**Background**
Bathroom fitters want a wall-hung toilet that washes and dries its user with warm water and air. It serves people with limited reach as well as households that want to use less paper. It hangs on a carrier already built into the wall, which holds the cistern. About 30,000 are needed a year.

**Goals**
- Rear and front wash, with spray spots at least 30 mm apart at seat level. Flow adjustable from 0.4 to 0.8 l/min, at 35 °C or more from 5 °C mains water.
- A controller fault must not scald the user.
- Warm-air drying, a warmed seat, and a seat and lid that don't slam.
- A remote control kept on the wall beside the toilet, and basic keys on the toilet itself. Its battery must be out of a child's reach.
- Lid and spray nozzle come off for cleaning without tools. Electrics can be serviced with the bowl still on the wall.
- Clears with a 6-litre flush.

**Constraints**
- Carrier (EN 33): two M12 studs 180 mm apart, 330 mm above the floor. Flush pipe 45 mm across, 35 mm above the studs. Drain 100 mm below them, for a 102 mm spigot.
- At most 700 mm from the wall and 420 mm wide. Closed, nothing stands more than 70 mm above the bowl's rim.
- Seat surface 400 to 500 mm above the floor, with at least 80 mm free below for a mop.
- At most 40 kg.
- Loads: 4,000 N on the bowl, 1,200 N on the seat, 200 N from a hand leaning on the closed lid.
- Trap: at least 50 mm of water seal; a 50 mm ball passes.
- Water: G1/2, 1 to 10 bar, with the mains protected to EN 1717 for fluid category 5.
- Electricity: 230 V earthed outlet, at most 1,900 W, IPX4.

## Design

Heights below count from the bowl's rim.

## What the brief asks of the sizes

Three demands pull against each other: 70 mm of height, a wand that must slope, and an air gap between mains and wash water. The largest load is 4,000 N on a bowl held only at its back. The largest power is the water heater's.

## Fitting a wash unit under 70 mm

**1. The units sit behind the seat, on the bowl's deck.** Inside the bowl's belly they would be hidden, but most repairs would mean taking the bowl off the wall. On the deck they lie under a cover with two screws and two snap tabs. Four M6 bolts from above hold their base.

**2. The base has a well sunk into the china.** The wand's frame is 195.5 mm long and slopes at 20°, so it rises 195.5 × sin 20° = 67 mm. Starting at rim level, its axis alone would use up the height. In the well the axis starts at -22 mm and ends at 45 mm, and the housing is 58 mm high. The well's floor falls 2.5° towards the basin, so leaks and overflow drain into the bowl.

**3. A break tank protects the mains.** Fluid category 5 calls for a free fall of water, and a check valve doesn't provide one. I use air gap AB. The tank's weir is 10 mm above the rim, so a blocked bowl spills first, and the inlet nozzle ends 32 mm above the weir. About 7 mm of water runs over the weir at the inlet valve's 1 l/min, which leaves 25 mm of air. Standing on the base's 2.5 mm floor instead of in the well, the same tank would put its nozzle at 73.5 mm.

## Hanging 4,000 N on two studs

**4. The bowl is hollow vitreous china with walls of 10 to 12 mm and a 24 mm back.** With the full load at the nose, the bowl levers about the strip of wall pad below its back window, 216 mm under the studs. Each stud takes 4,000 × 611 / 216 / 2 = 5,700 N, or 68 MPa over an M12 thread's 84 mm². The studs also share the 4,000 N downwards. If friction at the clamped back doesn't hold it, each bends under 2,000 N about 19 mm out from the wall: 2,000 × 19 / 94 mm³ = 400 MPa at the thread's root. With the tension that makes about 470 MPa, and even A2-70 stainless yields at 450. So the studs are of class 10.9 steel with a zinc-flake coat, which yields at 940 MPa, twice that stress. The joint still needs a proof test. Nylon shoulder bushes keep steel off the china. The bowl alone weighs 32.5 kg, so it is hung bare and the unit follows.

**5. The trap is a 64 mm passage with 53 mm of seal.** A distributor in the flush inlet turns the water left and right round the rimless basin, and a third window washes the rear wall.

## Heating water as it flows

**6. A 1,780 W ceramic element heats on demand.** A stored wash of 0.6 litres would need 133 cm² of base at 45 mm depth, more than the 91 cm² main board, and would keep water warm all day. The full 0.8 l/min (13.3 g/s) at 30 K needs 1,680 W. With dryer, seat and controls on as well, that makes 1,680 + 250 + 50 + 20 = 2,000 W, over the 1,900 W allowed. A 1,400 W element would leave room for them, but gives 30 K only up to 0.67 l/min. So a changeover relay on the main board feeds either the element or the dryer and seat, which cools little during a wash. The elements are sorted to within 5%. The strongest draws 1,869 W, or 1,889 W with the controls, and the weakest still gives 1,691 / (13.3 × 4.19) = 30.3 K. The pump is rated up to 0.8 l/min, and the inlet valve lets in 1 l/min to keep ahead of it.

**7. The probe in the heater's outlet holds two thermistors.** One serves the controller. The other serves a separate limit circuit on the main board, set at 43 °C. It opens its own relay in the element's supply and cuts the pump's, even if controller or triac fails, and keeps both off until the mains is switched off. The wand's tube holds 12 ml beyond the probe, which lasts 12 / 13.3 = 0.9 s at 0.8 l/min. If the circuit acts within that time, hotter water stays in the tube. A diverter sends water over the parked tip when at rest.

## One wand for two washes

**8. A 12 mm stainless tube slides 90 mm.** A stepper drives it through rack and pinion. It stops at 60 mm for the rear wash and 90 mm for the front one. The jets rise at 50°, so the spots lie 37 mm apart at seat level. A second waterway would allow two spray patterns but needs another valve and hose; I accept one pattern.

**9. The drive has force to spare.** The motor's 34 mN m on a pitch radius of 8.5 mm gives 4 N, against about 2 N needed. The rack is acetal and the pinion nylon, since unlike plastics run better together.

**10. Three 0.9 mm jets set the speed.** At the full 0.8 l/min, 13,300 mm³/s through 1.9 mm² is 7 m/s.

## Keeping the dryer above a blocked bowl

**11. Fan and 250 W heater stand above the rim.** The fan's lower edge is at 6 mm and the heater's sleeve at 8 mm. Only an empty duct with a drain hole dips into the well. A flap at its mouth falls shut by its own weight.

## A seat that is warm, strong and wired

**12. Two polypropylene shells are welded into a hollow ring.** A single open shell would leave the 230 V foil exposed to splashes. Eight buffers carry the ring on the rim, 150 N each if the load were even. It isn't, so three 1.8 mm ribs stand over each buffer and run from lip to lip. Of six buffers, the front two would get 600 N each from a sitter perched there. So two more stand between them, 46 mm further forward. Weight midway between the two pairs puts 300 N on each of the four, but weight right over the new pair still puts 600 N on each of those two. The ribs' stress at 600 N still has to be worked out, and the foil's insulation tested after the load. Other ribs reach the top skin through slots in the foil, so the foil carries no load.

**13. Lid and seat share one axis, formed by two damper shafts.** One shaft is keyed to the lid, the other to the seat. The shafts are hollow, with a 5.6 mm bore, and the seat's leads run through them and only twist. Leads looped outside the hinge would bend at every lift and get wet. Both parts open to about 104° and stay there by their weight. The lid's front buffers sit 520 mm from the bowl's back; 14 mm further forward, the crown would leave their holes 0.5 mm too short for the stems.

## Keeping mains dry

**14. A 2.5 mm partition separates the main board from the well and hoses.** A foam gasket, squeezed from 3 to 2 mm, seals the base to the deck.

## Making

At 30,000 a year, steel moulds suit the plastic pieces. They need draft, even walls and cored bosses.
- **Bowl:** slip cast, glazed and fired by a pottery to drawing. China can't hold close fits, so the base has slotted bolt holes and foam seals.
- **Lid, distributor, tank, wand tip:** moulded PP; the jets are drilled afterwards in a jig. Seat shells: PP V0.
- **Base, cover, well lid, wand frame:** moulded ABS V0. Remote shells, cell door and holder: ABS.
- **Heater body and dryer duct:** PPS-GF40, for heat. Lid hinges and flap: glass-filled PBT.
- **Buffers, key mats:** pressed in hot moulds.
- **Wall pad:** die-cut foam.
- **Wand tube, guide rod:** cut from stainless stock.
- **Bought:** valves, pump, flow meter, heaters, fan, stepper, dampers, seals and screws.

## Assembly

1. Stake the foils into the seat's top shell, weld on the bottom shell and press in the buffers.
2. Thread the leads through the dampers, and join these to lid hinges and seat.
3. Build wand, heater, tank and dryer as separate groups.
4. Screw them to the base with the main board and valves, and slot in the side board; fit hoses and leads. Add well lid and seat, then test for leaks and insulation.
5. Press the flush distributor and the base's four expansion nuts into the bowl. On site, hang the bowl without the unit and tighten its nuts through the 70 × 88 mm deck holes.
6. With the outlet's circuit switched off, connect water and mains, bolt down the unit, and add cover and lid.
7. Screw up the holder and drop in the remote.

## Check against the brief

| Target | Verdict |
|---|---|
| Carrier connections, G1/2 | Met: studs 180 mm apart and 330 mm above the floor, flush inlet 35 mm above them, 102 mm spigot 100 mm below; G1/2 on the inlet valve |
| Projection, width, height over rim | Met: 614 of 700 mm with the pad, 381 of 420 mm over the keys, 58 of 70 mm |
| Seat height, floor gap | Met: 446 mm, within 400 to 500, and 100 mm where 80 is asked |
| Mass | Met: 36 of 40 kg |
| Trap | Met as drawn: 53 mm seal; 64 mm bore, about 58 mm clear over the weir. The seal has only 3 mm to lose in casting, so the pottery's drawing must set 50 mm as its least depth |
| Spray spots | Met: 37 mm apart, at least 30 asked |
| Flow of 0.4 to 0.8 l/min | Not shown at the jets: the pump is rated for 0.3 to 0.8, but 7 m/s takes 0.25 bar of its 0.7. The losses in jets, hoses, heater and diverter have to be worked out |
| 35 °C from 5 °C | Met on a full 230 V: 37 °C at 0.8 l/min, 35.3 °C with the weakest element. That one falls short below 229 V, so the buyer must say whether the pump may then slow down |
| EN 1717 | Met on dimensions: 25 mm of air, where gap AB needs 20 |
| Power | Met: 1,800 W, or 1,889 of 1,900 W with the strongest element; pump, valves and stepper take 8.5 of the 20 W counted for controls |
| Tool-free cleaning; service on the wall | Met: lid and tip unsnap; unit unbolts from above |
| Remote, keys, battery | Met: holder, two side keys, screwed cell door |
| Bowl, 4,000 N | To be tested: the studs see at most 470 of their 940 MPa, but the china needs a proof test |
| Seat, 1,200 N | Not met yet: a sitter perched on the front can put 600 N on each of two of the eight buffers, and the ribs over them may yield; their stress still has to be worked out |
| Lid, 200 N | Not met yet: lid and hinges are doubtful under lasting load. One 2 mm rib across the crown, 15 mm deep, would see 13,400 N mm / 194 mm³ = 69 MPa, about twice what PP stands, so a grid of ribs has to be worked out, and the hinges need a sum for creep |
| Scald guard | To be tested: the limit circuit has 0.9 s to cut element and pump |
| Flush, drying, warm seat, soft closing, supply at 1 to 10 bar, IPX4 | To be tested |

Other weak spots:
- The tip's O-ring slides past the tube's button hole, so the hole is deburred inside.
- Mould parting lines cross the wand's O-ring grooves. A weep there runs into the bowl, but the mould halves must still meet without a step, and the leak test has to prove the seals.
- The main board's connector types aren't chosen yet. Those of the three heaters and the triac's gate must differ, and so must low-voltage ones with the same number of leads, so that no plug fits a wrong socket.

## Seat and lid aren't ready

The model that follows has only one rib under the lid's crown so far, at the rear edge. Seat and lid hold up its release because someone could get hurt, and so do the tests of bowl and scald guard.

design.py (build123d, millimetres) builds the pieces and their assembly, and ends with product, the parts list, where each made piece names the folder of its shop programs. Its other words: bodies: what moves as one, the first standing still; joins: how the copies of a body hold; joints: a tree, each at 0 in the pose drawn; after: joints that move first; holds_by: the pair that keeps a setting, or hand, or load; loose: taken away before the rest moves; stops: copies that meet at the end of a range; couples: gears, screws, belts and cables; cables: drawn only; order: each copy with the way it comes from, and how far; show: about six seconds of the product at work; stands: false if it is held, hung or bolted down; mounted: what a wall, door or bench holds; set: formed after fitting; seat: steadied by a rider; carries: the load of its use; yearly: how many are made in a year; spec: the ratings, loads, sizes and flows of such a product. Part 1 of 3:

FILE: design.py
"""Wall-hung shower toilet with a heated seat, wand, dryer and remote control."""
from math import acos, asin, atan2, copysign, cos, degrees, hypot, pi, radians, sin, tan

from build123d import *


CUT, KEEP = Mode.SUBTRACT, Mode.INTERSECT
SIDES = (-1, 1)
DRAFT = 1
BOSS, BOSS_H, PILOT, CLEAR = 6.4, 9, 2.3, 3.5  # for 2.9 tapping screws

# Bowl. Heights count from its rim, y from its back.
HALF, FRONT, CORNER, NOSE = 190, 610, 115, 430
FLANK, FLANK_TURN = 2500, 4.5
SKIRT = [(-260, 168, 550, 102), (-130, 184, 589, 109), (0, 189, 607, 114)]  # z, half width, projection, corner
RIM = 320  # z = 0 is the bowl's foot, which really hangs 100 above the floor
FOOT = (-RIM, 62, 320, 50)  # a belly closes round the trap and ends in a flat foot
CHINA, BACK_WALL, WEB, WEB_Y, PAD = 12, 24, 16, -340, 4
STUD_X, STUD_Z, STUD_D, STUD_HOLE = 90, -90, 12, 25  # EN 33: M12 studs 180 apart
INLET_Z, INLET_D = STUD_Z + 35, 55  # EN 33 flush socket
OUTLET_Z, OUTLET_D, OUTLET_Y = STUD_Z - 100, 102, -30  # EN 33 outlet spigot
PASSAGE_Z, PASSAGE_D = -80, 54
BACK_WINDOW, SERVICE_X = [(156, -124), (142, -248), (52, -296)], 105  # open to the drain, the stop valve and the mains outlet
DECK_HOLE, BELLY_HOLE = (46, 116, -28, -116), (60, 140, -28, -140)  # for a hand and a spanner
BASIN_Y, LEDGE_Z = -192, -112
BASIN_TOP = (-142, 142, BASIN_Y, -570)
BASIN = [(LEDGE_Z, 256, -198, -555), (-145, 222, -201, -500), (-172, 168, -204, -420), (-195, 120, -207, -345)]  # z, width, rear, front
TRAP_D, TRAP_WALL, TRAP_BEND, TRAP_Y, WATER_SEAL = 64, 10, 43, -160, 53
TRAP_Z, SUMP_Y = TRAP_BEND + TRAP_D / 2 + CHINA - RIM, TRAP_Y - 2 * TRAP_BEND
CREST_Z = TRAP_Z - TRAP_BEND + WATER_SEAL + TRAP_D

# Housing, lid and seat
TOP, CROWN, EDGE = 58, 7800, 2
SHOULDER, CHEEK, HUMP, EAR = -94, 153, -179, -101
COVER_Z, GAP = 1.5, 5
COVER_WALL, LID_WALL, SEAT_WALL, WALL = 3, 3.5, 3, 2.5
BASE_INSET = COVER_WALL + 0.5
BASE_FRONT, BASE_CHEEK, DECK = HUMP + BASE_INSET, CHEEK - BASE_INSET, WALL + BOSS_H
LIP, GASKET_W, GASKET_H, REBATE = 9, 4, 3, 2
WELL, TROUGH, WELL_Z, FALL = (-86, 86, -204, -129), (-31, 24.5, -140, -94.5), -37, 2.5
WELL_FLOOR = Pos(0, WELL[2], WELL_Z) * Rot(X=FALL)
WELL_GAP, WELL_SEAL, WELL_SEAL_Y = 4, 6, (-170, -190)
WELL_LID_Z, WELL_SCREWS, DRAINS = -1.2, [(s * 75, -184) for s in SIDES], (-38, -22, 4, 22, 38)
PARTITION = [(-33, -5.5), (-33, -87.5), (-53, -87.5), (-53, -126), (-88, -126), (-88, -173.5)]  # keeps the mains side dry
PASSES, PASS = [(-33, -17, 21), (-33, -40, 15), (-33, -76, 42), (-43, -87.5, 44)], 12  # for leads: x, y and sill
BOLTS, BOLT_Z = [(s * x, y) for x, y in ((165, -34), (133, -152)) for s in SIDES], 4
COVER_SCREWS, SNAP_X, SNAP_Z = [(s * 140, 36) for s in SIDES], 110, 24
GLAND_AT, LEAD_BORE, PLUG_D, DESCALE_AT = (-88, -103), 5.6, 14.3, (-62, 37)
HINGE_Y, HINGE_Z, KNUCKLE = -113, 41, 10
SHAFT_D, SHAFT_FLATS, SHAFT_L = 14, 9, 22  # the left shaft is keyed in the lid, the right one in the seat
ARM_X, ARM_TOE = (166, 183), -218
DAMPER_X, PEDESTAL_H, DAMPER_HOLES = 152.5, 29.5, [(-24, s * 15.5) for s in SIDES]
LUG_X, LUG_W, LUG_L, EYE_W = 159.5, 6.8, 40, 12.6  # the eyes set the end play of lid and seat
SOCKET_L, SOCKET_Z = 54, (1.5, 12.5)
SEAT_Z, SEAT_TOP, SEAT_BACK, SEAT_INSET = GAP + SEAT_WALL, 26, HUMP - 4, 6
OPENING_W, OPENING_L, OPENING_R, OPENING_Y = 220, 300, 90, -380
BUFFERS = [(s * x, y) for x, y in ((129, -534), (155, -353), (144, -208), (73, -580)) for s in SIDES]  # each under a rib
RIB, BRACE_PITCH, BRACE_H = 1.8, 6, 7
LID_BUFFERS = [(s * x, y) for x, y in ((129, -520), (134, -356), (64, -203)) for s in SIDES]  # further forward the crown is too low for a stem
BUFFER_STEM, FOIL, FOIL_PINS = 8, 1, [(s * x, y) for x, y in ((35, -567), (148, -380), (100, -215)) for s in SIDES]
FOIL_Z, SENSOR_FOIL, CREEPAGE, THERMISTOR_AT = SEAT_TOP - SEAT_WALL - FOIL, (148, -257, 20, 44), 8, (118, -276)
SENSOR_PINS, PIN_HOLE = [(143, -272), (153, -272)], 3.4

# Side panel, on the inner face of the cover's left wall: x runs forward, y up
PANEL = Pos(COVER_WALL - HALF, 0, COVER_Z) * Rot(Y=DRAFT) * Plane((0, 0, 0), (0, -1, 0), (-1, 0, 0)).location
SIDE_KEYS, SIDE_KEY_D = [(21, 10), (39, 10)], 9
LAMPS, LAMP_D = [(55.5, 8.5 + 5.5 * k) for k in range(3)], 2.4
WINDOW_AT, WINDOW = (71, 16.5), (14, 13.5)
SIDE_BOARD, SIDE_PLUG, SIDE_RIB = (9, 85, WALL, 40), 58, 30
SIDE_BOARD_X, FR4, SWITCH_H = -179, 1.6, 1.5

# Main board
BOARD_AT, BOARD = (-96, -46), (120, 76)
BOARD_HOLES = [(-55, -33), (55, -33), (-55, 33), (55, 27)]  # one stands off the pattern, so that it fits one way
PLUGS = {"panel": (-40, 33), "seat sensors": (-24.5, 33), "air thermistor": (-15.2, 33), "water probe": (-6.9, 33), "flow meter": (2.4, 33),
         "motor": (13.7, 33), "fan": (24, 33), "diverter": (31.5, 33), "pump": (39, 33), "valve": (46.5, 33),
         "seat heater": (-23, -25), "air heater": (-7, -25), "water heater": (10, -25), "mains": (33, -32), "triac": (51, -22)}

# Wand module: y runs up the wand from its parked tip
SLOPE, STROKE = 20, 90  # the rear wash is at two thirds of the stroke, the front wash at its end
WAND = Pos(0, -194.5, -22) * Rot(X=SLOPE)
TUBE_D, TUBE_WALL, TUBE_L, TIP_L, HUB_L, WATER_D = 12, 0.5, 160, 16, 16, 6
SPIGOTS, SEAL_AT, BEAD_AT, BUTTON_AT, BUTTON_D = (20, 12), 4, 3, 8.5, 3
JET_FACE, JETS, JET_D = Pos(0, 5, 4) * Rot(X=20), [(-0.9, -0.5), (0.9, -0.5), (0, 1.1)], 0.9  # the jets rise at 50 degrees
FRAME_X, FRAME_Z, FRAME_END = (-27, 9), -9.5, 3.5
PARKED = TIP_L + TUBE_L + HUB_L
FRAME_L = PARKED + FRAME_END
FRAME_FEET = [(x, y, -7.2) for x, y in ((-32, 22), (-32, 56), (14, 72))]
WAND_PORT, ELBOW = Pos(TUBE_D / 2 + 1, PARKED - HUB_L / 2) * Rot(Y=90), Pos(0, 6, 11)
ELBOW_PORT = Pos(-3, 0, 2.5) * Rot(Y=-90)
ROD_X, ROD_D = -11, 4
MODULE, TEETH, FACE, BACKLASH = 1, 17, 6, 0.2
RACK_X, RACK_Z, RACK_W, PINION_Y = -19, 3, FACE + 1.2, 98
PINION_Z = RACK_Z + MODULE * TEETH / 2
MOTOR_X, MOTOR_OFFSET, MOTOR_EARS, MOTOR_TAB = -30, 7, 31, 0.8  # 24BYJ48 stepper
MOTOR_SCREWS = [(PINION_Y + s * MOTOR_EARS / 2, PINION_Z + MOTOR_OFFSET) for s in SIDES]

# Water circuit
BARB_L, BARB_D, BARB_BORE, HOSE_D = 14, 5, 3, 7  # for 4 x 7 silicone hose
NIPPLE, NIPPLE_D, UNION = 42, 20.955, 22  # G1/2 supply
TANK_AT, TANK, TANK_EARS = (-62, -157), (40, 28), [(0, s * 19) for s in SIDES]
TANK_Z, WEIR_Z, NOZZLE_Z, TANK_TOP = -23, 10, 42, 45  # EN 1717 air gap AB: the inlet ends 25 above the water on the weir
TANK_PORTS = [Pos(TANK[0] / 2, y, z) * Rot(Y=90) for y, z in ((-5, TANK_TOP + 2), (5, TANK_Z))]
HEATER = Pos(44, -26, 15)
HEATER_L, HEATER_SCREWS, HEATER_FEET = 88, [(s * 13, 0) for s in SIDES], [(45, s * 14.5) for s in SIDES]
PROBE, PROBE_EAR = Pos(14.5, 0, 19), 10.5
HEATER_PORTS = [Pos(80, -9) * Rot(X=90), Pos(PROBE.position.X, -11.2, 10.5) * Rot(X=90)]  # the outlet leaves a dome, past the probe, so that no air stays
VALVE_SQUARE = 26
UNITS = {  # place, screw holes, ports (root, way)
    "valve": ((150, -66), [(0, s * 19) for s in SIDES], [((-11, 0, 26.5), (-1, 0, 0))]),
    "flow meter": ((20, -152), [(0, s * 12) for s in SIDES], [((0, 0, -5), (0, 0, -1)), ((7.5, -2.5, 6), (3, -1, 0))]),
    "pump": ((108, -157), [(s * 16, -s * 9) for s in SIDES], [((-11, -6, 10), (-1, 0, 0)), ((-5, 10, 6), (0, 1, 0))]),
    "diverter": ((98, -57), [(s * 15, -s * 8) for s in SIDES], [((-9, -7, 14), (-1, 0, 0)), ((1, -2, 35), (-4, -1, 0)), ((5, -9, 16.5), (0, -1, 0))])}

# Dryer: x runs back from the mouth, y up from the rim. Heater and fan stand above the rim; only an empty duct falls into the well.
TURN, RISE, DROP = 19, 20, 60  # the mouth is turned in and up toward the washed spot
DRYER = Pos(34, -214) * Rot(Z=90 - TURN) * Rot(X=90)
MOUTH, MOUTH_H = Pos(2, -14.5) * Rot(Z=-RISE), 12
FAN, FAN_H, FAN_X, AIR_Y, BAY_H, BAY_L = 40, 28, 106, 26, 36, 23
DUCT_W, DUCT_WALL, DIP, KNEES = FAN + 0.4, 1.8, (-17, -29), (45, 54)  # roof and floor
DUCT_SCREWS, DUCT_FEET, DUCT_FOOT, HEATER_LEAD = [(40, -10.5), (72, -11)], (92, 122), 26.5, (100, 38)
THERMISTOR = Pos(KNEES[0], DIP[0]) * Rot(Z=DROP) * Pos(X=52) * Rot(X=-90)
FLAP_Y, FLAP_HUB, FLAP_OPEN = 10, 1.8, 90
FLAP = MOUTH * Pos(Y=FLAP_Y) * Rot(Y=-90)

# Remote: z runs forward from its back, y up
HOLDER = Pos(-285, PAD, -5) * Rot(X=90)
HOLDER_BACK, HOLDER_H, HOLDER_TOP, HOLDER_LIP = 3, 20.2, 5, 1.6
REMOTE = HOLDER * Pos(0, -0.33, HOLDER_BACK + 0.1)
REMOTE_W, REMOTE_L, REMOTE_H, REMOTE_END, REMOTE_CORNER = 60, 128, 15, 70, 11
SPLIT, SHELL = 8.3, 1.5
KEYS = [(0, 53, 16, 9), *[(x, 34.5, 15.5, 22) for x in (-18, 0, 18)], (0, 16, 16, 9), (21, 1.5, 6, 5),
        *[(s * 15, -13.5 - 14.5 * k, 14, 9) for k in range(3) for s in SIDES]]  # x, y, width, height
REMOTE_SCREWS, HOLDER_SCREWS = [(-19, 52), (19, 52), (0, -52)], (-8, -48)
CELL_Y, HATCH, DOOR_RIM, LOCK_Y, LOCK_Z = -22, (35, 27), 1.2, -19, 2
BEAM_X, BEAM_Y, BEAM_Z = 9, 27, 6.3  # one beam leaves the top, one the side that faces the toilet

# The lid opens until its ears lean on the cover's shoulders, with its tip so near the wall that the wall takes a push.
_back = SHOULDER + EDGE + (TOP - EDGE - COVER_Z) * tan(radians(DRAFT)) - HINGE_Y
_up = TOP - SHOULDER ** 2 / CROWN / 2 - EDGE - HINGE_Z
_skin = TOP - HINGE_Y ** 2 / CROWN / 2 - HINGE_Z
LID_OPEN = round(degrees(atan2(_back, _up) + acos((_skin + EDGE) / hypot(_back, _up)) - HINGE_Y / CROWN), 1)
FEED = pi * MODULE * TEETH / 360


def outline(half=HALF, front=FRONT, corner=CORNER, back=0, inset=0):
    """The D-shaped plan of bowl, lid and seat: straight sides, flanks, corners and nose."""
    half, front, corner, nose, flank = (v - inset for v in (half, front, corner, NOSE, FLANK))
    a = radians(FLANK_TURN)
    b = acos((half - flank * (1 - cos(a)) - corner * cos(a)) / (nose - corner))
    tip = Vector(nose * cos(b), nose * (1 - sin(b)) - front)
    bend = tip + Vector(cos(a) - cos(b), sin(b) - sin(a)) * corner
    side = Vector(half, bend.Y + flank * sin(a))
    with BuildSketch() as plan:
        with BuildLine():
            Line((half, back), side)
            RadiusArc(side, bend, flank)
            RadiusArc(bend, tip, corner)
            mirror(about=Plane.YZ)
            ThreePointArc(tip, (0, -front), (-tip.X, tip.Y))
            Line((-half, back), (half, back))
        make_face()
    return plan.sketch


def patch(x0, x1, y0, y1, r=0, inset=0):
    with BuildSketch() as plan:
        with Locations(((x0 + x1) / 2, (y0 + y1) / 2)):
            Rectangle(abs(x1 - x0) - 2 * inset, abs(y1 - y0) - 2 * inset)
        if r:
            fillet(plan.vertices(), r)
    return plan.sketch


def tile(x, y, w, h, r=0, inset=0):
    return patch(x - w / 2, x + w / 2, y - h / 2, y + h / 2, r, inset)


def rounds(d, places=((0, 0),)):
    with BuildSketch() as plan:
        with Locations(*places):
            Circle(d / 2)
    return plan.sketch


def drafted(plan, z0, z1, taper=DRAFT, edge=0):
    """A plan drawn from z0 to z1, narrowing by the draft on the way, with a radius round its far end."""
    with BuildPart() as part:
        for face in plan.faces():
            with BuildPart() as one:
                extrude(face, z1 - z0, dir=(0, 0, 1))
                if taper:
                    draft(one.faces().filter_by(Plane.XY, reverse=True), Plane.XY, taper if z1 > z0 else -taper)
                if edge:
                    fillet(one.faces().sort_by(Axis.Z)[-1 if z1 > z0 else 0].edges(), edge)
    return Pos(Z=z0) * part.part


def pegs(d, places, z0, z1, taper=0):
    return drafted(rounds(d, places), z0, z1, taper)


def rod(d, z0, z1, taper=0):
    return drafted(rounds(d), z0, z1, taper)


def turned(*profile):
    """A profile of (radius, z) about the z axis."""
    with BuildPart() as part:
        with BuildSketch(Plane.XZ):
            Polygon(*profile, align=None)
        revolve(axis=Axis.Z)
    return part.part


def across(*profile, x=0, half=HALF):
    """A profile of (y, z) across the product."""
    with BuildPart() as part:
        with BuildSketch(Plane.YZ.offset(x)):
            Polygon(*profile, align=None)
        extrude(amount=half, both=True)
    return part.part


def barb():
    r = BARB_D / 2
    return turned((0, -2), (r + 0.1, -2), (r, BARB_L - 5), (r + 0.25, BARB_L - 4.5), (r - 0.2, BARB_L), (0, BARB_L))


def barb_bore(depth=5):
    return rod(BARB_BORE, BARB_L, -depth, 0.5)


def crown(y):
    return TOP - y * y / CROWN / 2


def hood(plan, z0, drop=0, edge=EDGE):
    """A plan drawn up to the crown that cover and lid share, or to `drop` below it."""
    a, b = 10, -FRONT - 10
    with BuildPart() as part:
        add(drafted(plan, z0, TOP + 2))
        with BuildSketch(Plane.YZ.offset(-HALF - 1)):
            with BuildLine():
                arc = Bezier((a, crown(a) - drop), ((a + b) / 2, TOP - drop - a * b / CROWN / 2), (b, crown(b) - drop))
                Polyline(arc @ 0, (a, -10), (b, -10), arc @ 1)
            make_face()
        extrude(amount=2 * HALF + 2, mode=KEEP)
        if edge:
            fillet(part.faces().sort_by(Axis.Z)[-1].edges(), edge)
    return part.part


# ---------------------------------------------------------------- bowl and its fittings

def skirt(inset=0, back=0):
    """The skirt and its belly; with an inset, their inside."""
    rows = [Pos(Z=z + 0.8 * inset * (z <= SKIRT[0][0])) * outline(*row, back, inset) for z, *row in (FOOT, *SKIRT)]
    with BuildPart() as part:
        loft(rows[1:])
        if not inset:
            fillet([e for k in (0, -1) for e in part.faces().sort_by(Axis.Z)[k].edges() if e.center().Y < -1], 3)
            rows[1] = Pos(Z=SKIRT[0][0]) * outline(*SKIRT[0][1:], inset=5)
        loft(rows[:2], ruled=True)
    return part.part


def basin(wall=0):
    """The rimless basin with its ledge; with a wall, its outside"""
    throat = TRAP_D / 2 + 2 - 0.4 * wall
    rows = [*BASIN, (TRAP_Z - wall / 2, 2 * throat, SUMP_Y + throat, SUMP_Y - throat + wall / 6)]
    with BuildPart() as part:
        add(drafted(patch(*BASIN_TOP, 115 + wall, -wall), -wall / 2, LEDGE_Z - wall, 0, 5 + wall))
        loft([Pos(Z=z - wall * 2 / 3) * patch(-w / 2, w / 2, y0, y1, 0.45 * w + wall, -wall) for z, w, y0, y1 in rows])
    return part.part


def duct(*rows):
    """A round waterway through rows of (y, z, diameter)"""
    with BuildPart() as part:
        loft([Plane.XZ.offset(-y) * rounds(d, [(0, z)]) for y, z, d in rows], ruled=True)
    return part.part


def crest(wall=0):
    """The bend over the weir, and the way down to the outlet spigot"""
    y, z, d, bore = TRAP_Y + TRAP_BEND, CREST_Z - TRAP_BEND, TRAP_D + 2 * wall, OUTLET_D - 2 * (TRAP_WALL - wall)
    with BuildPart() as part:
        revolve(Pos(Z=z) * rounds(d, [(0, TRAP_Y)]), Axis((0, y, z), (-1, 0, 0)), 90)
        add(duct((y, CREST_Z, d), (OUTLET_Y - 36, OUTLET_Z, bore), (OUTLET_Y, OUTLET_Z, bore)))
    return part.part


def flush_passage(wall=0):
    """From the inlet socket under the well to the basin"""
    socket, passage = INLET_D + 2 * wall, PASSAGE_D + 2 * wall
    return duct((0, INLET_Z, socket), (-38, INLET_Z, socket), (-88, PASSAGE_Z, passage), (BASIN_Y + wall / 2 - 2, PASSAGE_Z, passage))


def well(inset=0, top=REBATE):
    """The base's well for wand, tank and duct, whose floor falls to the basin"""
    with BuildSketch() as plan:
        add([patch(*WELL, inset=inset), patch(*TROUGH, inset=inset)])
        fillet(plan.vertices(), 4.5 - max(inset, 0))
    with BuildPart() as part:
        add(drafted(plan.sketch, top, WELL_Z - 20))
        split(bisect_by=Plane(WELL_FLOOR).offset(inset))
    return part.part


def pocket(wall=0):
    """Takes the well, and opens out ahead of its seal so that no slit is left"""
    mouth = patch(WELL[0] - 18, WELL[1] + 18, WELL_SEAL_Y[1] - WELL[2], -40, 14 + wall, -wall)
    return [well(-WELL_GAP - wall, -wall / 10), WELL_FLOOR * drafted(mouth, -WELL_GAP - wall, 45 - 1.3 * wall, 0)]


def trap():
    """From the sump under the dip and up the back leg"""
    with BuildPart() as part:
        revolve(Pos(Z=TRAP_Z) * rounds(TRAP_D, [(0, SUMP_Y)]), Axis((0, TRAP_Y - TRAP_BEND, TRAP_Z), (1, 0, 0)), 180)
        add([pegs(TRAP_D, [(0, TRAP_Y)], TRAP_Z, CREST_Z - TRAP_BEND), crest()])
    return part.part


def both_sides(corners):
    return [*corners, *[(-x, z) for x, z in reversed(corners)]]


def rounded(corners, r):
    with BuildSketch() as plan:
        Polygon(*corners, align=None)
        fillet(plan.vertices(), r)
    return plan.sketch

def make_bowl():
    pipe = TRAP_D / 2 + TRAP_WALL
    with BuildPart() as hollow:
        add(skirt(CHINA, -BACK_WALL))
        split(bisect_by=Plane.XY.offset(-CHINA), keep=Keep.BOTTOM)
        with BuildSketch():  # webs that tie the basin to the skirt
            add([tile(0, WEB_Y, 2 * HALF, WEB), patch(-WEB / 2, WEB / 2, WEB_Y, -FRONT)])
        extrude(amount=SKIRT[0][0] + 20, mode=CUT)
    with BuildPart() as bowl:
        add(skirt())
        add(hollow.part, mode=CUT)
        add(Plane.XZ * drafted(rounded(both_sides(BACK_WINDOW), 20), 0, BACK_WALL + 1, 0), mode=CUT)
        for s in SIDES:
            for (x0, x1, *ys), z0, z1 in ((DECK_HOLE, 0, -CHINA - 1), (BELLY_HOLE, SKIRT[0][0] + 15, -RIM)):
                add(drafted(patch(s * x0, s * x1, *ys, 12), z0, z1, 0), mode=CUT)
            add(Plane.YZ * drafted(patch(SUMP_Y, TRAP_Y, TRAP_Z - TRAP_BEND, CREST_Z - 30, TRAP_BEND + pipe - 2, -pipe), 0, s * pipe, 0, pipe - 4))
        add([basin(CHINA), crest(TRAP_WALL), flush_passage(CHINA), *pocket(TRAP_WALL)])
        add([basin(), trap(), flush_passage(), *pocket()], mode=CUT)
        add(Plane.XZ * pegs(STUD_HOLE, [(s * STUD_X, STUD_Z) for s in SIDES], 0, BACK_WALL + 1), mode=CUT)
        add([pegs(36, [UNITS["valve"][0]], 0, -CHINA - 1), pegs(13, BOLTS, 0, -CHINA - 1)], mode=CUT)
    return bowl.part


def pad_corners():
    return both_sides([(half - 6, min(max(z, 4 - RIM), -5)) for z, half, *_ in (FOOT, *SKIRT)])


def pad_holes():
    return [(INLET_D - 5, 0, INLET_Z), *[(STUD_D, s * STUD_X, STUD_Z) for s in SIDES]]


def make_wall_pad():
    with BuildPart() as pad:
        with BuildSketch():
            add(rounded(pad_corners(), 5))
            add([rounded(both_sides(BACK_WINDOW), 20), *[rounds(d, [tuple(at)]) for d, *at in pad_holes()]], mode=CUT)
        extrude(amount=PAD)
    return pad.part


def distributor_bores():
    """The bore, and the window that washes the basin's rear wall."""
    return [Plane.YZ * turned((0, -30), (21.2, -30), (20.6, 27), (0, 27.8)), Plane.XZ * drafted(tile(7, 0, 8, 22, 2), 15, 30, -3)]

def make_distributor():
    with BuildPart() as cap:
        add(Plane.YZ * turned((0, -30), (22.4, -30), (23, -28), (23, -2.2), (29, -1.3), (29, 0.1), (23, 1), (23, 27), (21, 29), (3, 30.1), (0, 30.1)))
        add(distributor_bores(), mode=CUT)
        for s in SIDES:
            add(drafted(tile(14.5, 0, 21, 26, 3), 0, s * 25, -3), mode=CUT)
    return cap.part


# ---------------------------------------------------------------- housing

def housing_plan(inset=0):
    with BuildSketch() as plan:
        add(patch(-HALF, HALF, 0, SHOULDER, inset=inset))
        add(patch(-CHEEK, CHEEK, 0, HUMP, inset=inset))
        fillet([v for v in plan.vertices() if abs(v.X) > CHEEK or v.Y < SHOULDER - 1], max(4 - inset, 2.2))
    return plan.sketch


def panel_openings(play=0):
    with BuildSketch() as plan:
        add(rounds(LAMP_D - 2 * play, LAMPS))
        add(tile(*WINDOW_AT, *WINDOW, 2, play))
    return plan.sketch


def panel_holes():
    return [PANEL * drafted(plan, -1, COVER_WALL + 1, 0) for plan in (panel_openings(), rounds(SIDE_KEY_D, SIDE_KEYS))]


def front_holes():
    """For the two screws, and for a bottle of descaler"""
    return [Plane.XZ * pegs(d, places, -HUMP - 5, -HUMP + 1) for d, places in ((CLEAR, COVER_SCREWS), (PLUG_D, [DESCALE_AT]))]


def snap_windows():
    return [Plane.XZ * drafted(tile(s * SNAP_X, SNAP_Z + 2.9, 12, 6), 5, -1, 0) for s in SIDES]


def make_cover():
    with BuildPart() as cover:
        add(hood(housing_plan(), COVER_Z))
        add(hood(housing_plan(COVER_WALL), COVER_Z, COVER_WALL, 1), mode=CUT)
        with BuildSketch(Plane.YZ):  # slots that pass over the dampers' noses
            with Locations((HINGE_Y, HINGE_Z)):
                Circle(9.5)
                Polygon((-9.45, 0.4), (-12, -HINGE_Z), (12, -HINGE_Z), (9.45, 0.4), align=None)
        extrude(amount=CHEEK + 1, both=True, mode=CUT)
        for x, y in ((165, -3.9), (70, -3.9), (168, SHOULDER + 3.9), (110, HUMP + 3.9)):  # ribs that stand on the base's lip
            add([drafted(tile(s * x, y, 1.8, 4.8), crown(y) - 2, LIP, 0.5) for s in SIDES])
        for x, y, sill in PASSES[:2]:  # tongues that close the partition above the leads
            add(drafted(tile(x, y, 1.8, PASS - 2), TOP - 2, sill + 11, 0.5))
        for y in (-20, -78):  # ribs that keep the side board down
            add(drafted(tile(SIDE_BOARD_X - 3, y, 9, 1.8), TOP - 2, SIDE_BOARD[3] + 0.3, 0.5))
        for lift, reach, z in ((0, 0.9, -1), (5, -2, 0.3)):  # rear stop of the guide rod, and a step over the wand's frame
            end = (WAND * Pos(ROD_X, FRAME_L, lift)).position
            add(drafted(patch(ROD_X - 1, ROD_X + 1, -2, end.Y + reach), TOP - 2, end.Z + z, 0.5))
        add([*panel_holes(), *front_holes(), *snap_windows()], mode=CUT)
    return cover.part


def make_side_lens():
    with BuildPart() as lens:
        add(drafted(patch(51, 82, 5, 27, 2), -1.5, 0))
        add(drafted(panel_openings(0.1), 0, COVER_WALL))
        add(drafted(tile(*WINDOW_AT, *WINDOW, 1, 1.6), -1.5, COVER_WALL - 1.5), mode=CUT)
    return lens.part


def make_side_keys():
    """The keys run free in their holes, on a web that three ribs hold off the board."""
    reach = SIDE_BOARD_X - FR4 + HALF - COVER_WALL
    (x0, y), (x1, _) = SIDE_KEYS
    ribs = (x0 - 8, (x0 + x1) / 2, x1 + 8)
    with BuildPart() as pad:
        add(drafted(patch(ribs[0], ribs[2], y - 5.5, y + 5.5, 1, -1), -0.8, 0, 0))
        add([drafted(tile(x, y, 1.5, 10), 0, 0.35 - reach, 0.5, 0.6) for x in ribs])
        add(drafted(rounds(SIDE_KEY_D - 0.6, SIDE_KEYS), 0, COVER_WALL + 0.8, 0, 0.6))
        add(pegs(4.5, SIDE_KEYS, 0, SWITCH_H + 0.5 - reach, DRAFT))  # plungers
    return pad.part


def floor(x, y):
    sunk = any(x0 < x < x1 and y0 < y < y1 for x0, x1, y0, y1 in (WELL, TROUGH))
    return WELL_Z + (y - WELL[2]) * tan(radians(FALL)) if sunk else 0


def posts():
    """Every screw boss of the base: x, y and the height of its top."""
    tops = [(WAND * Pos(at)).position for at in FRAME_FEET]
    tops += [(DRYER * Pos(x, DECK, s * DUCT_FOOT)).position for s, x in zip(SIDES, DUCT_FEET)]
    tops += [Vector(*TANK_AT, TANK_Z) + ear for ear in TANK_EARS] + [Vector(*at, WELL_LID_Z) for at in WELL_SCREWS]
    tops += [(HEATER * Pos(x, y, -2)).position for x, y in HEATER_FEET]
    tops += [Vector(*at, DECK) + hole for at, holes, *_ in [*UNITS.values(), (BOARD_AT, BOARD_HOLES)] for hole in holes]
    return [tuple(top) for top in tops]


def front_openings():
    """The well's windows for wand and duct, and the channels and pilot holes of the pillars for the cover's screws."""
    windows = [Plane.XZ * drafted(plan, -WELL[2] + 1, -WELL[2] - 4, 0) for plan in (tile(0, -25, 14, 16, 6), patch(12.5, 63, -30.5, WELL_LID_Z))]
    channels = [Plane.XZ * drafted(patch(x - 2.3, x + 2.3, REBATE + WALL, z - 4), -HUMP - 2, -HUMP - 13, 0.5) for x, z in COVER_SCREWS]
    return [*windows, *channels, Plane.XZ * pegs(PILOT + 0.1, COVER_SCREWS, -HUMP - 2, -HUMP - 13, 0.5)]


def make_base():
    ledge, valve = REBATE + WALL, UNITS["valve"][0]
    with BuildPart() as partition:
        with BuildSketch() as plan:
            add([patch(a[0], b[0], a[1], b[1], inset=-WALL / 2) for a, b in zip(PARTITION, PARTITION[1:])])
        add(drafted(plan.sketch, REBATE, TOP, 0.5))
        add(hood(housing_plan(), 0, COVER_WALL + 0.3, 0), mode=KEEP)
        add([drafted(tile(x, y, PASS, PASS), TOP, sill) for x, y, sill in PASSES], mode=CUT)
    with BuildPart() as saddle:  # under the rear of the wand's frame
        add(drafted(patch(PARTITION[0][0], FRAME_X[1], -27, -29.2), 1, TOP, 0.5))
        split(bisect_by=Plane(WAND).offset(FRAME_Z), keep=Keep.BOTTOM)
    with BuildPart() as base:
        add([drafted(housing_plan(BASE_INSET), REBATE, LIP), drafted(housing_plan(BASE_INSET + GASKET_W), REBATE, 0)])
        add(drafted(housing_plan(BASE_INSET + WALL - 0.1), LIP, ledge), mode=CUT)
        add(drafted(housing_plan(BASE_INSET + GASKET_W + 2), ledge, WALL), mode=CUT)
        add(drafted(patch(-HALF, SIDE_BOARD_X, -SIDE_BOARD[0] - 1, -SIDE_BOARD[1] + 1), LIP + 1, ledge, 3), mode=CUT)
        add(well())
        add([well(WALL, LIP), drafted(patch(-HALF, HALF, BASE_FRONT, -FRONT), WELL_LID_Z, LIP, 0)], mode=CUT)
        add(pegs(6, [(x, WELL[2] + 7) for x in DRAINS], WELL_Z, WELL_Z + 2 * WALL), mode=CUT)
        add(drafted(patch(ROD_X - 1, ROD_X + 1, WELL[2] + 1.5, WAND.position.Y - 0.6), WELL_Z + 1.5, WAND.position.Z + 0.5, 0.5))  # front stop of the guide rod
        x, y, z = (DRYER * Pos(35, DIP[1] - DUCT_WALL)).position
        add([drafted(tile(x, y, 2, 16), floor(x, y) + 1, z, 0.5), partition.part, saddle.part])  # the first carries the duct
        for s in SIDES:  # damper pedestals
            plan, holes = (s * 114, s * (BASE_CHEEK - 1.5), HINGE_Y - 23, HINGE_Y + 23), [(s * (DAMPER_X + x), HINGE_Y + y) for x, y in DAMPER_HOLES]
            add(drafted(patch(*plan), REBATE, PEDESTAL_H))
            add(drafted(patch(*plan, 1, WALL + 0.2), 0, PEDESTAL_H - WALL), mode=CUT)
            add(pegs(BOSS, holes, PEDESTAL_H, PEDESTAL_H - BOSS_H - 2, 0.5))
            add(pegs(PILOT + 0.1, holes, PEDESTAL_H, PEDESTAL_H - BOSS_H, 0.5), mode=CUT)
        for x, z in COVER_SCREWS:  # pillars for the cover's screws, and snap tabs whose ramps let its rear wall pull off
            add(drafted(patch(x - 5, x + 5, HUMP + COVER_WALL + 0.05, HUMP + 16), REBATE, z + 4))
            add(drafted(tile(copysign(SNAP_X, x), -BASE_INSET - WALL / 2, 12, WALL), REBATE, SNAP_Z + 5))
            add(across((-4.6, SNAP_Z - 1), (-2.7, SNAP_Z + 0.6), (-2.7, SNAP_Z + 1.2), (-4.6, SNAP_Z + 5.4), x=copysign(SNAP_X, x), half=5))
        for at in BOLTS:  # slotted pads over the flanges of the expansion nuts
            add(drafted(tile(*at, 26, 22, 10), REBATE, BOLT_Z))
            add([drafted(tile(*at, 22, 18, 8.5), 0, 1.2), drafted(tile(*at, 12, 8, 3.9), 0, BOLT_Z, 0)], mode=CUT)
        add(drafted(tile(*valve, VALVE_SQUARE, VALVE_SQUARE, 3, -0.3 - WALL), REBATE, DECK - 0.5))  # collar that takes the torque of the supply union
        add(drafted(tile(*valve, VALVE_SQUARE, VALVE_SQUARE, 1, -0.3), DECK, 0, 0.5), mode=CUT)
        for x, y, top in posts():
            foot = floor(x, y) + REBATE
            if top - foot > BOSS_H + 4:  # a tall one stands on a hollow tower
                add(pegs(11, [(x, y)], foot, top - BOSS_H + 0.5, DRAFT))
                add(pegs(7, [(x, y)], foot - WALL, top - BOSS_H - 2, DRAFT), mode=CUT)
                foot = top - BOSS_H
            add(pegs(BOSS + 0.2, [(x, y)], foot, top, 0.5))
            add(pegs(PILOT + 0.1, [(x, y)], top, foot + 0.5, 0.5), mode=CUT)
        for y in SIDE_BOARD[:2]:  # slotted posts for the side board
            add(drafted(tile(SIDE_BOARD_X - FR4 / 2, -y, 6.4, 5), REBATE, 22, 0.5))
        add(drafted(patch(SIDE_BOARD_X - FR4, SIDE_BOARD_X, -SIDE_BOARD[0], -SIDE_BOARD[1], inset=-0.1), WALL, 23, -0.5), mode=CUT)
        for x, width, top in ((1.6, 3, 14), (0, 6, WALL + 1.8)):  # a rib behind its keys, and a foot that lets it in one way
            add(drafted(tile(SIDE_BOARD_X + x, -SIDE_RIB, width, 1.6), REBATE, top, 0.5))
        add(drafted(tile(62.5, -60.5, 35, 31, 2), REBATE, WALL + 4))  # air inlet for the dryer, inside a kerb
        add(drafted(tile(62.5, -60.5, 31.4, 27.4, 1), WALL + 4, WALL), mode=CUT)
        add([drafted(tile(62.5 + 6.2 * k, -60.5, 4.2, 25, 1), 0, WALL, 0) for k in range(-2, 3)], mode=CUT)
        add([pegs(16.4, [GLAND_AT], 0, WALL), *front_openings()], mode=CUT)
    return base.part


def make_well_lid():
    inner = WELL[1] - WALL - 0.4
    with BuildPart() as lid:
        with BuildSketch() as plan:
            add([patch(*WELL[:3], BASE_FRONT - 0.3, 4.5), patch(-inner, inner, BASE_FRONT - 10, BASE_FRONT + WALL)])
        add(drafted(plan.sketch, WELL_LID_Z, WELL_LID_Z + WALL))
        add(drafted(patch(-inner, inner, BASE_FRONT + 0.3, BASE_FRONT + WALL), WELL_LID_Z, LIP))
        add(pegs(CLEAR, WELL_SCREWS, WELL_LID_Z, LIP), mode=CUT)
    return lid.part


def make_main_board():
    with BuildPart() as board:
        with BuildSketch():
            RectangleRounded(*BOARD, 2)
            add(rounds(CLEAR, BOARD_HOLES), mode=CUT)
        extrude(amount=FR4)
    return board.part


def make_side_board():
    with BuildPart() as board:
        extrude(patch(*SIDE_BOARD, 1), FR4)
        add(pegs(5, [(SIDE_RIB, WALL)], 0, FR4), mode=CUT)
    return board.part


# ---------------------------------------------------------------- lid and seat

def shaft_plan(keyed):
    """Two flats where the piece drives its damper, round where it runs free."""
    with BuildSketch() as plan:
        Circle(SHAFT_D / 2 + (0.1 if keyed else 0.15))
        if keyed:
            Rectangle(2 * SHAFT_D, SHAFT_FLATS + 0.2, mode=KEEP)
    return plan.sketch


def lid_sockets():
    """The lid slides off its two hinges for cleaning"""
    low, high = (HINGE_Z + z for z in SOCKET_Z)
    return [Plane.XZ * drafted(tile(s * LUG_X, (low + high) / 2, LUG_W + 0.4, high - low), SOCKET_L - HINGE_Y, -EAR - 1, -0.5) for s in SIDES]


def make_lid():
    under = crown(EAR) - LID_WALL - 0.2
    with BuildSketch() as plan:
        add(outline(back=EAR))
        add(patch(-CHEEK, CHEEK, 0, HUMP), mode=CUT)
    with BuildPart() as lid:
        add(hood(plan.sketch, GAP))
        add(hood(outline(inset=LID_WALL), GAP, LID_WALL, 1), mode=CUT)
        for s in SIDES:
            add(drafted(patch(s * (LUG_X - 5.5), s * (LUG_X + 5.5), HINGE_Y - KNUCKLE - 0.2, HINGE_Y - SOCKET_L + 0.1), crown(HUMP) - 1.8, HINGE_Z - 0.7, 0.5))
        add([*lid_sockets(), across((EAR - 9, under), (EAR, under), (EAR, under + 1.4), half=ARM_X[1] + 1)], mode=CUT)  # the open ears clear the seat's arms
        add(drafted(patch(2.5 - HALF, HALF - 2.5, HUMP - 4, HUMP - 6.1), crown(HUMP) - 2, SEAT_TOP + GAP, 0.5))  # stiffens the rear edge
        for x, y in LID_BUFFERS:
            add(pegs(BUFFER_STEM + 4.2, [(x, y)], crown(y) - 2, SEAT_TOP + GAP, 0.5))
            add(pegs(BUFFER_STEM, [(x, y)], SEAT_TOP + GAP, crown(y) - LID_WALL - 0.3, 0.5), mode=CUT)
    return lid.part


def make_lid_hinge(keyed):
    """An eye for the shaft, a tongue for the lid's socket, and a finger whose barb snaps behind the socket's floor"""
    low, high = SOCKET_Z
    finger = [(-LUG_L, low + 1.7), (-SOCKET_L - 4, low + 1.7), (-SOCKET_L - 4, low + 0.5), (-SOCKET_L - 1.5, low - 0.6), (-SOCKET_L - 0.7, low - 0.6), (-SOCKET_L, low + 0.1)]
    with BuildSketch() as tongue:
        Polygon((-4, low - 0.3), (-4, high + 0.3), (-LUG_L, high), *finger, (-LUG_L, low), align=None)
    with BuildSketch() as hollow:
        add(patch(2.4 - LUG_L, -5.5, low + 2.3, high - 2.3, 2))
        Circle(KNUCKLE + 0.1, mode=CUT)
    with BuildPart() as hinge:
        for s in SIDES:
            add([drafted(tongue.sketch, 0, s * LUG_W / 2, 0.5), rod(2 * KNUCKLE, 0, s * EYE_W / 2, 0.5)])
            add([drafted(hollow.sketch, s * LUG_W / 2, s * 1.2), drafted(shaft_plan(keyed), 0, s * EYE_W / 2, -0.5)], mode=CUT)
    return hinge.part


def make_keyed_lid_hinge():
    return make_lid_hinge(True)


def make_plain_lid_hinge():
    return make_lid_hinge(False)


def seat_plan(inset=0):
    """The ring, round an oval of four arcs."""
    a, b, r = OPENING_L / 2 + inset, OPENING_W / 2 + inset, OPENING_R + inset
    flank = (a * a + b * b - 2 * a * r) / (b - r) / 2
    x, y = r * (flank - b) / (flank - r), (a - r) * flank / (flank - r)
    with BuildSketch() as plan:
        add(outline(back=SEAT_BACK - inset, inset=SEAT_INSET + inset))
        fillet(plan.vertices().group_by(Axis.Y)[-1], max(11 - inset, 2))
        with BuildLine(Pos(0, OPENING_Y)):
            for s in SIDES:
                ThreePointArc((s * x, y), (s * b, 0), (s * x, -y))
                ThreePointArc((-x, s * y), (0, s * a), (x, s * y))
        make_face(mode=CUT)
    return plan.sketch


def seat_ring(inset=0):
    with BuildPart() as ring:
        add(drafted(seat_plan(inset), SEAT_Z, SEAT_TOP - inset))
        fillet(ring.faces().sort_by(Axis.Z)[-1].outer_wire().edges(), 8 - inset)
        fillet(ring.faces().sort_by(Axis.Z)[-1].inner_wires()[0].edges(), 14 - inset)
    return ring.part


def arm_plan(inset=0, back=HINGE_Y + KNUCKLE + 0.6):
    with BuildSketch() as plan:
        for s in SIDES:
            add(patch(s * ARM_X[0], s * ARM_X[1], back, ARM_TOE - 4, inset=inset))
    return plan.sketch


def grip(grow=0):
    """A recess for the fingers under the seat's front edge"""
    return tile(0, -FRONT, 70, 32, 8 + grow, -grow)


def seat_arms(inset=0):
    """The two hollow arms that rise from the ring to the knuckles."""
    slope, r = radians(17.5), KNUCKLE - inset
    top = lambda y: HINGE_Z + r / cos(slope) - (HINGE_Y - y) * tan(slope)
    with BuildPart() as arms:
        with BuildSketch(Plane.YZ) as side:
            Polygon((HINGE_Y + r + 0.6, SEAT_Z), (HINGE_Y + r - 0.2, top(HINGE_Y + r)), (ARM_TOE, top(ARM_TOE)), (ARM_TOE, SEAT_Z), align=None)
            fillet(side.vertices().sort_by(Axis.Y)[-1], r)
        extrude(amount=HALF, both=True)
        add(drafted(arm_plan(inset, SHOULDER), SEAT_Z, TOP), mode=KEEP)
    return arms.part


def seat_holes():
    """The free bearing and the keyed one; a lead is threaded through each from the side, where a plug closes the knuckle."""
    axis = Pos(0, HINGE_Y, HINGE_Z) * Plane.YZ.location
    return [axis * (drafted(shaft_plan(s > 0), s * (ARM_X[0] - 1), s * (DAMPER_X + SHAFT_L), 0) + rod(PLUG_D, s * (DAMPER_X + SHAFT_L), s * HALF)) for s in SIDES]


def rib_plan(width, inset):
    """Eighteen rays across the ring, cut back from its edges."""
    with BuildSketch() as plan:
        with Locations((0, OPENING_Y)), PolarLocations(190, 18, 10):
            Rectangle(220, width)
        add(seat_plan(inset), mode=KEEP)
    return plan.sketch

def brace_plan(inset):
    """Three ribs abreast over each buffer, along its ray"""
    with BuildSketch() as plan:
        for x, y in BUFFERS:
            with Locations(Pos(0, OPENING_Y) * Rot(Z=round(degrees(atan2(y - OPENING_Y, x))))), GridLocations(0, BRACE_PITCH, 1, 3):
                Rectangle(OPENING_L, RIB, align=(Align.MIN, Align.CENTER))
        add(seat_plan(inset), mode=KEEP)
    return plan.sketch


def make_seat_top(staked=True):
    """Its pins are heat-staked over the two foils"""
    pins = FOIL_PINS + SENSOR_PINS
    with BuildPart() as hollow:
        add([seat_arms(SEAT_WALL), seat_ring(SEAT_WALL)])
        add(drafted(grip(SEAT_WALL + 0.3), SEAT_TOP, SEAT_Z), mode=CUT)
        for s in SIDES:  # bearings
            add(drafted(patch(s * ARM_X[0], s * (DAMPER_X + SHAFT_L + 0.2), HINGE_Y - 10.5, SHOULDER), TOP, HINGE_Z - 9.5), mode=CUT)
    with BuildPart() as shell:
        add([seat_arms(), seat_ring()])
        add([hollow.part, drafted(grip(), SEAT_Z, FOIL_Z, 3)], mode=CUT)
        add(pegs(2.4, pins, SEAT_TOP - 1, FOIL_Z - (0.5 if staked else 4), 0.5))
        if staked:
            add(pegs(5.2, pins, FOIL_Z, FOIL_Z - 0.8))
        add(seat_holes(), mode=CUT)
    return shell.part


def make_seat_bottom():
    under_heater = (14, FOIL_Z - 3)
    with BuildPart() as shell:
        with BuildSketch(Plane.XY.offset(GAP)):
            add([seat_plan(), arm_plan()])
            add(grip(), mode=CUT)
        extrude(amount=SEAT_WALL)
        with BuildSketch(Plane.XY.offset(SEAT_Z)):  # lips that locate the shells for welding
            add(seat_plan(SEAT_WALL + 0.3) - grip(SEAT_WALL + 0.3))
            add(seat_plan(SEAT_WALL + 2) - grip(SEAT_WALL + 2), mode=CUT)
        extrude(amount=2)
        for inset, top in (under_heater, (29, FOIL_Z + FOIL)):  # ribs pass under the heater; their middles carry the top shell through its slots
            add(drafted(rib_plan(RIB, inset), SEAT_Z, top, 0.5))
        for inset, top in (under_heater, (SEAT_WALL + 1, SEAT_Z + BRACE_H)):  # braces run from lip to lip, and carry the top shell's walls to the buffers
            add(drafted(brace_plan(inset), SEAT_Z, top, 0.5))
        add(pegs(BUFFER_STEM + 5, BUFFERS, SEAT_Z, GAP + 8.5, DRAFT))
        add(pegs(BUFFER_STEM, BUFFERS, GAP, GAP + 6), mode=CUT)
    return shell.part


def buffer_bore():
    return Plane.YZ * rod(4, GAP + 5.4, GAP - 1, 2)


def make_buffer():
    r = BUFFER_STEM / 2 + 0.2
    barbs = [corner for z in (GAP + 1.2, GAP + 3.2) for corner in ((r, z), (r + 0.35, z + 0.2), (r, z + 1.4))]
    with BuildPart() as buffer:
        add(Plane.YZ * turned((0, 0), (8, 0.1), (9, 1), (9.2, GAP - 0.05), (r, GAP), *barbs, (r - 0.6, GAP + 5.4), (0, GAP + 5.4)))
        add(buffer_bore(), mode=CUT)
    return buffer.part


# ---------------------------------------------------------------- wand

def bead(r, z):
    """The groove that is rolled into the tube's rear end."""
    return [(r, z - 1.2), (r - 0.4, z), (r, z + 1.2)]


def spigot(length, r, *grooves):
    """Enters the tube along z, with a groove for an 8.5 x 1.5 O-ring."""
    z = length - SEAL_AT
    return turned((0, 0), (r, 0), *grooves, (r, z - 1.1), (4.3, z - 1), (4.3, z + 1), (r, z + 1.1), (r, length - 1), (r - 0.5, length), (0, length))

def button_hole():
    return Plane.YZ * pegs(BUTTON_D, [(0, BUTTON_AT)], 0, TUBE_D)


def make_wand_tube():
    outer, inner = ([(r, 0), *bead(r, TUBE_L - BEAD_AT), (r, TUBE_L)] for r in (TUBE_D / 2, TUBE_D / 2 - TUBE_WALL))
    return turned(*outer, *reversed(inner)) - button_hole()


def tip_bore():
    return Plane.ZX * rod(4.4, TIP_L + SPIGOTS[0], 2.2, 0.5)


def make_wand_tip(jets=JETS):
    """A button on a tongue keys it in the tube's hole; pressed in, it lets the tip come off for cleaning."""
    r, y = TUBE_D / 2 - TUBE_WALL - 0.05, TIP_L + BUTTON_AT
    with BuildSketch() as slot:
        add([patch(3.2, 4.2, TIP_L + 0.5, y + 3.5), patch(3.2, TUBE_D, y + 2.5, y + 3.5)])
    with BuildPart() as tip:
        add(Plane.ZX * turned((0, 0), (TUBE_D / 2 - 1, 0.3), (TUBE_D / 2, 1.3), (TUBE_D / 2, TIP_L), (0, TIP_L)))
        split(bisect_by=Plane(JET_FACE), keep=Keep.BOTTOM)
        add(Plane.ZX.offset(TIP_L) * spigot(SPIGOTS[0], r))
        with BuildSketch():
            Polygon((r - 0.5, y - 1.1), (r + 0.5, y - 1.1), (r + 0.5, y - 0.3), (r - 0.5, y + 1.5), align=None)
        extrude(amount=0.9, both=True)
        add([tip_bore(), *[drafted(slot.sketch, 0, s * TUBE_D / 2, -0.5) for s in SIDES]], mode=CUT)
        for at in jets:
            add(JET_FACE * pegs(JET_D, [at], 1, -4), mode=CUT)
    return tip.part


def carriage_bores():
    """The waterway, the hose port and the sleeve on the guide rod."""
    return [Plane.ZX * rod(WATER_D + 0.4, PARKED - HUB_L - SPIGOTS[1], PARKED - WALL, 0.5), WAND_PORT * barb_bore(),
            Plane.ZX * pegs(ROD_D + 0.3, [(0, ROD_X)], PARKED - HUB_L, PARKED)]


def make_carriage():
    hub, r, pitch, flank = PARKED - HUB_L, TUBE_D / 2 - TUBE_WALL, pi * MODULE, tan(radians(20))
    nose, root, crest = FRAME_END + STROKE, RACK_Z - 1.25 * MODULE, RACK_Z + MODULE
    with BuildPart() as carriage:
        add(Plane.ZX * rod(TUBE_D, hub, PARKED))
        add(Plane.XZ.offset(-hub) * spigot(SPIGOTS[1], r, *bead(r, BEAD_AT)))
        add(Pos(X=ROD_X) * (Plane.ZX * rod(ROD_D + 4.2, hub, PARKED)))
        add(drafted(patch(RACK_X, 0, hub, PARKED), -1.25, 1.25, 0))
        add(drafted(patch(RACK_X - RACK_W / 2, RACK_X + RACK_W / 2, nose, PARKED), -2, root, 0))
        with BuildSketch(Plane.YZ.offset(RACK_X)):
            with Locations(*[(PINION_Y + (k - 0.5) * pitch, root) for k in range(int((PARKED - PINION_Y) / pitch) + 1)]):
                Trapezoid(pitch / 2 - BACKLASH / 2 + 2.5 * MODULE * flank, crest - root, 70, align=(Align.CENTER, Align.MIN))
        extrude(amount=RACK_W / 2, both=True)
        for z in (-2, crest + 0.5):  # a cheek keeps the pinion on its shaft
            add(drafted(patch(RACK_X + RACK_W / 2 - 0.1, RACK_X + RACK_W / 2 + 1.4, nose, PARKED), 0, z, 0.5))
        add(WAND_PORT * barb())
        add(carriage_bores(), mode=CUT)
    return carriage.part


def motor_flats(play=0):
    with BuildSketch() as plan:
        Circle(2.5 + play)
        Rectangle(6, 3 + 2 * play, mode=KEEP)
    return plan.sketch


def make_pinion():
    pitch_r = MODULE * TEETH / 2
    base_r, root_r, tip_r = pitch_r * cos(radians(20)), pitch_r - 1.25 * MODULE, pitch_r + MODULE
    involute = lambda r: tan(acos(base_r / r)) - acos(base_r / r)
    angle = lambda r: (pi * MODULE - BACKLASH) / 4 / pitch_r + involute(pitch_r) - involute(max(r, base_r))
    flank = [(r * cos(angle(r)), r * sin(angle(r))) for r in (root_r - 0.2, base_r, pitch_r, tip_r)]
    with BuildSketch() as tooth:
        with BuildLine():
            Polyline((flank[0][0], 0), *flank[:2])
            ThreePointArc(*flank[1:])
            Line(flank[3], (flank[3][0], 0))
            mirror(about=Plane.XZ)
        make_face()
    with BuildPart() as pinion:
        with BuildSketch():
            Circle(root_r)
            with PolarLocations(0, TEETH, start_angle=-90):
                add(tooth.sketch)
        extrude(amount=FACE)
        add(rod(9, FACE, -4, 0.5))
        add([drafted(motor_flats(-0.05), -4, FACE, 0), rod(9, FACE, 2, DRAFT), rod(5.6, -4, -3.5, 30)], mode=CUT)
    return pinion.part


def frame_foot(x, y, z, top):
    """Stands on the parting and ends level with the base's floor, `top` above its post."""
    with BuildPart() as foot:
        add(drafted(patch(x + copysign(5, x), x - copysign(6.2, x), y - 5.5, y + 5), FRAME_Z, 0, 3))
        split(bisect_by=Plane(Pos(x, y, z) * Rot(X=-SLOPE)).offset(top), keep=Keep.BOTTOM)
    return foot.part


def frame_bores():
    """The nose's bore, the guide rod's tight front seat and free rear seat, and the motor's screw holes."""
    seats = [Plane.ZX * pegs(ROD_D + play, [(0, ROD_X)], y, y + FRAME_END + 2) for y, play in ((-1, -0.1), (PARKED - 1, 0.1))]
    return [Plane.ZX * rod(TUBE_D + 0.7, 0, TIP_L, 0.5), *seats, Plane.YZ * pegs(PILOT, MOTOR_SCREWS, MOTOR_X, FRAME_X[0] + 4)]


def make_wand_frame():
    left, right = FRAME_X
    top = PINION_Z + MOTOR_OFFSET + 5
    with BuildPart() as nose:
        add(Plane.ZX * rod(2 * right, 0, TIP_L))
        add(drafted(patch(-right, right, 0, TIP_L), FRAME_Z, 0, 0))
        add(drafted(patch(-right, right, 0, TIP_L - 1), FRAME_Z, right), mode=KEEP)
    with BuildPart() as frame:
        for x, y, z in FRAME_FEET:
            add(frame_foot(x, y, z, WALL))
            add(frame_foot(x, y, z, 0), mode=CUT)
            add(drafted(tile(x, y + 0.4, CLEAR, CLEAR + 0.9, 1.6), FRAME_Z, 0, 0), mode=CUT)
        add(drafted(patch(left, right, 0, FRAME_L), FRAME_Z, -3.8))
        add(drafted(patch(left, right, 0, FRAME_L, inset=2.1), -3.8, FRAME_Z + 2), mode=CUT)
        add(drafted(patch(left, right, 0, FRAME_END + 0.1), FRAME_Z, 5))
        add(drafted(patch(left, right, PARKED - 0.05, FRAME_L), FRAME_Z, 5))
        add(drafted(tile(RACK_X, FRAME_L / 2, 1.6, FRAME_L - 2), FRAME_Z, -2.2, 0.5))  # rail under the rack
        add(pegs(3, [(RACK_X + x, FRAME_END + 3) for x in (-3.4, 5)], FRAME_Z, FRAME_Z + 2), mode=CUT)  # drains
        add(nose.part)
        add(ELBOW * rod(9.4, -5, 0, DRAFT))
        add(drafted(patch(left, left + 3.4, PINION_Y - 21, PINION_Y + 21), FRAME_Z, top))
        add(drafted(tile(left + 2, PINION_Y, 6, 13), top + 1, PINION_Z - 5.2, 3), mode=CUT)
        add(Plane.YZ * pegs(BOSS, MOTOR_SCREWS, left + 1.5, MOTOR_X, DRAFT))
        add([*frame_bores(), ELBOW * rod(BARB_D - 0.1, 0, -6)], mode=CUT)
    return frame.part


def make_guide_rod():
    r = ROD_D / 2
    return turned((0, 0), (r - 0.4, 0), (r, 0.4), (r, FRAME_L - 0.4), (r - 0.4, FRAME_L), (0, FRAME_L))
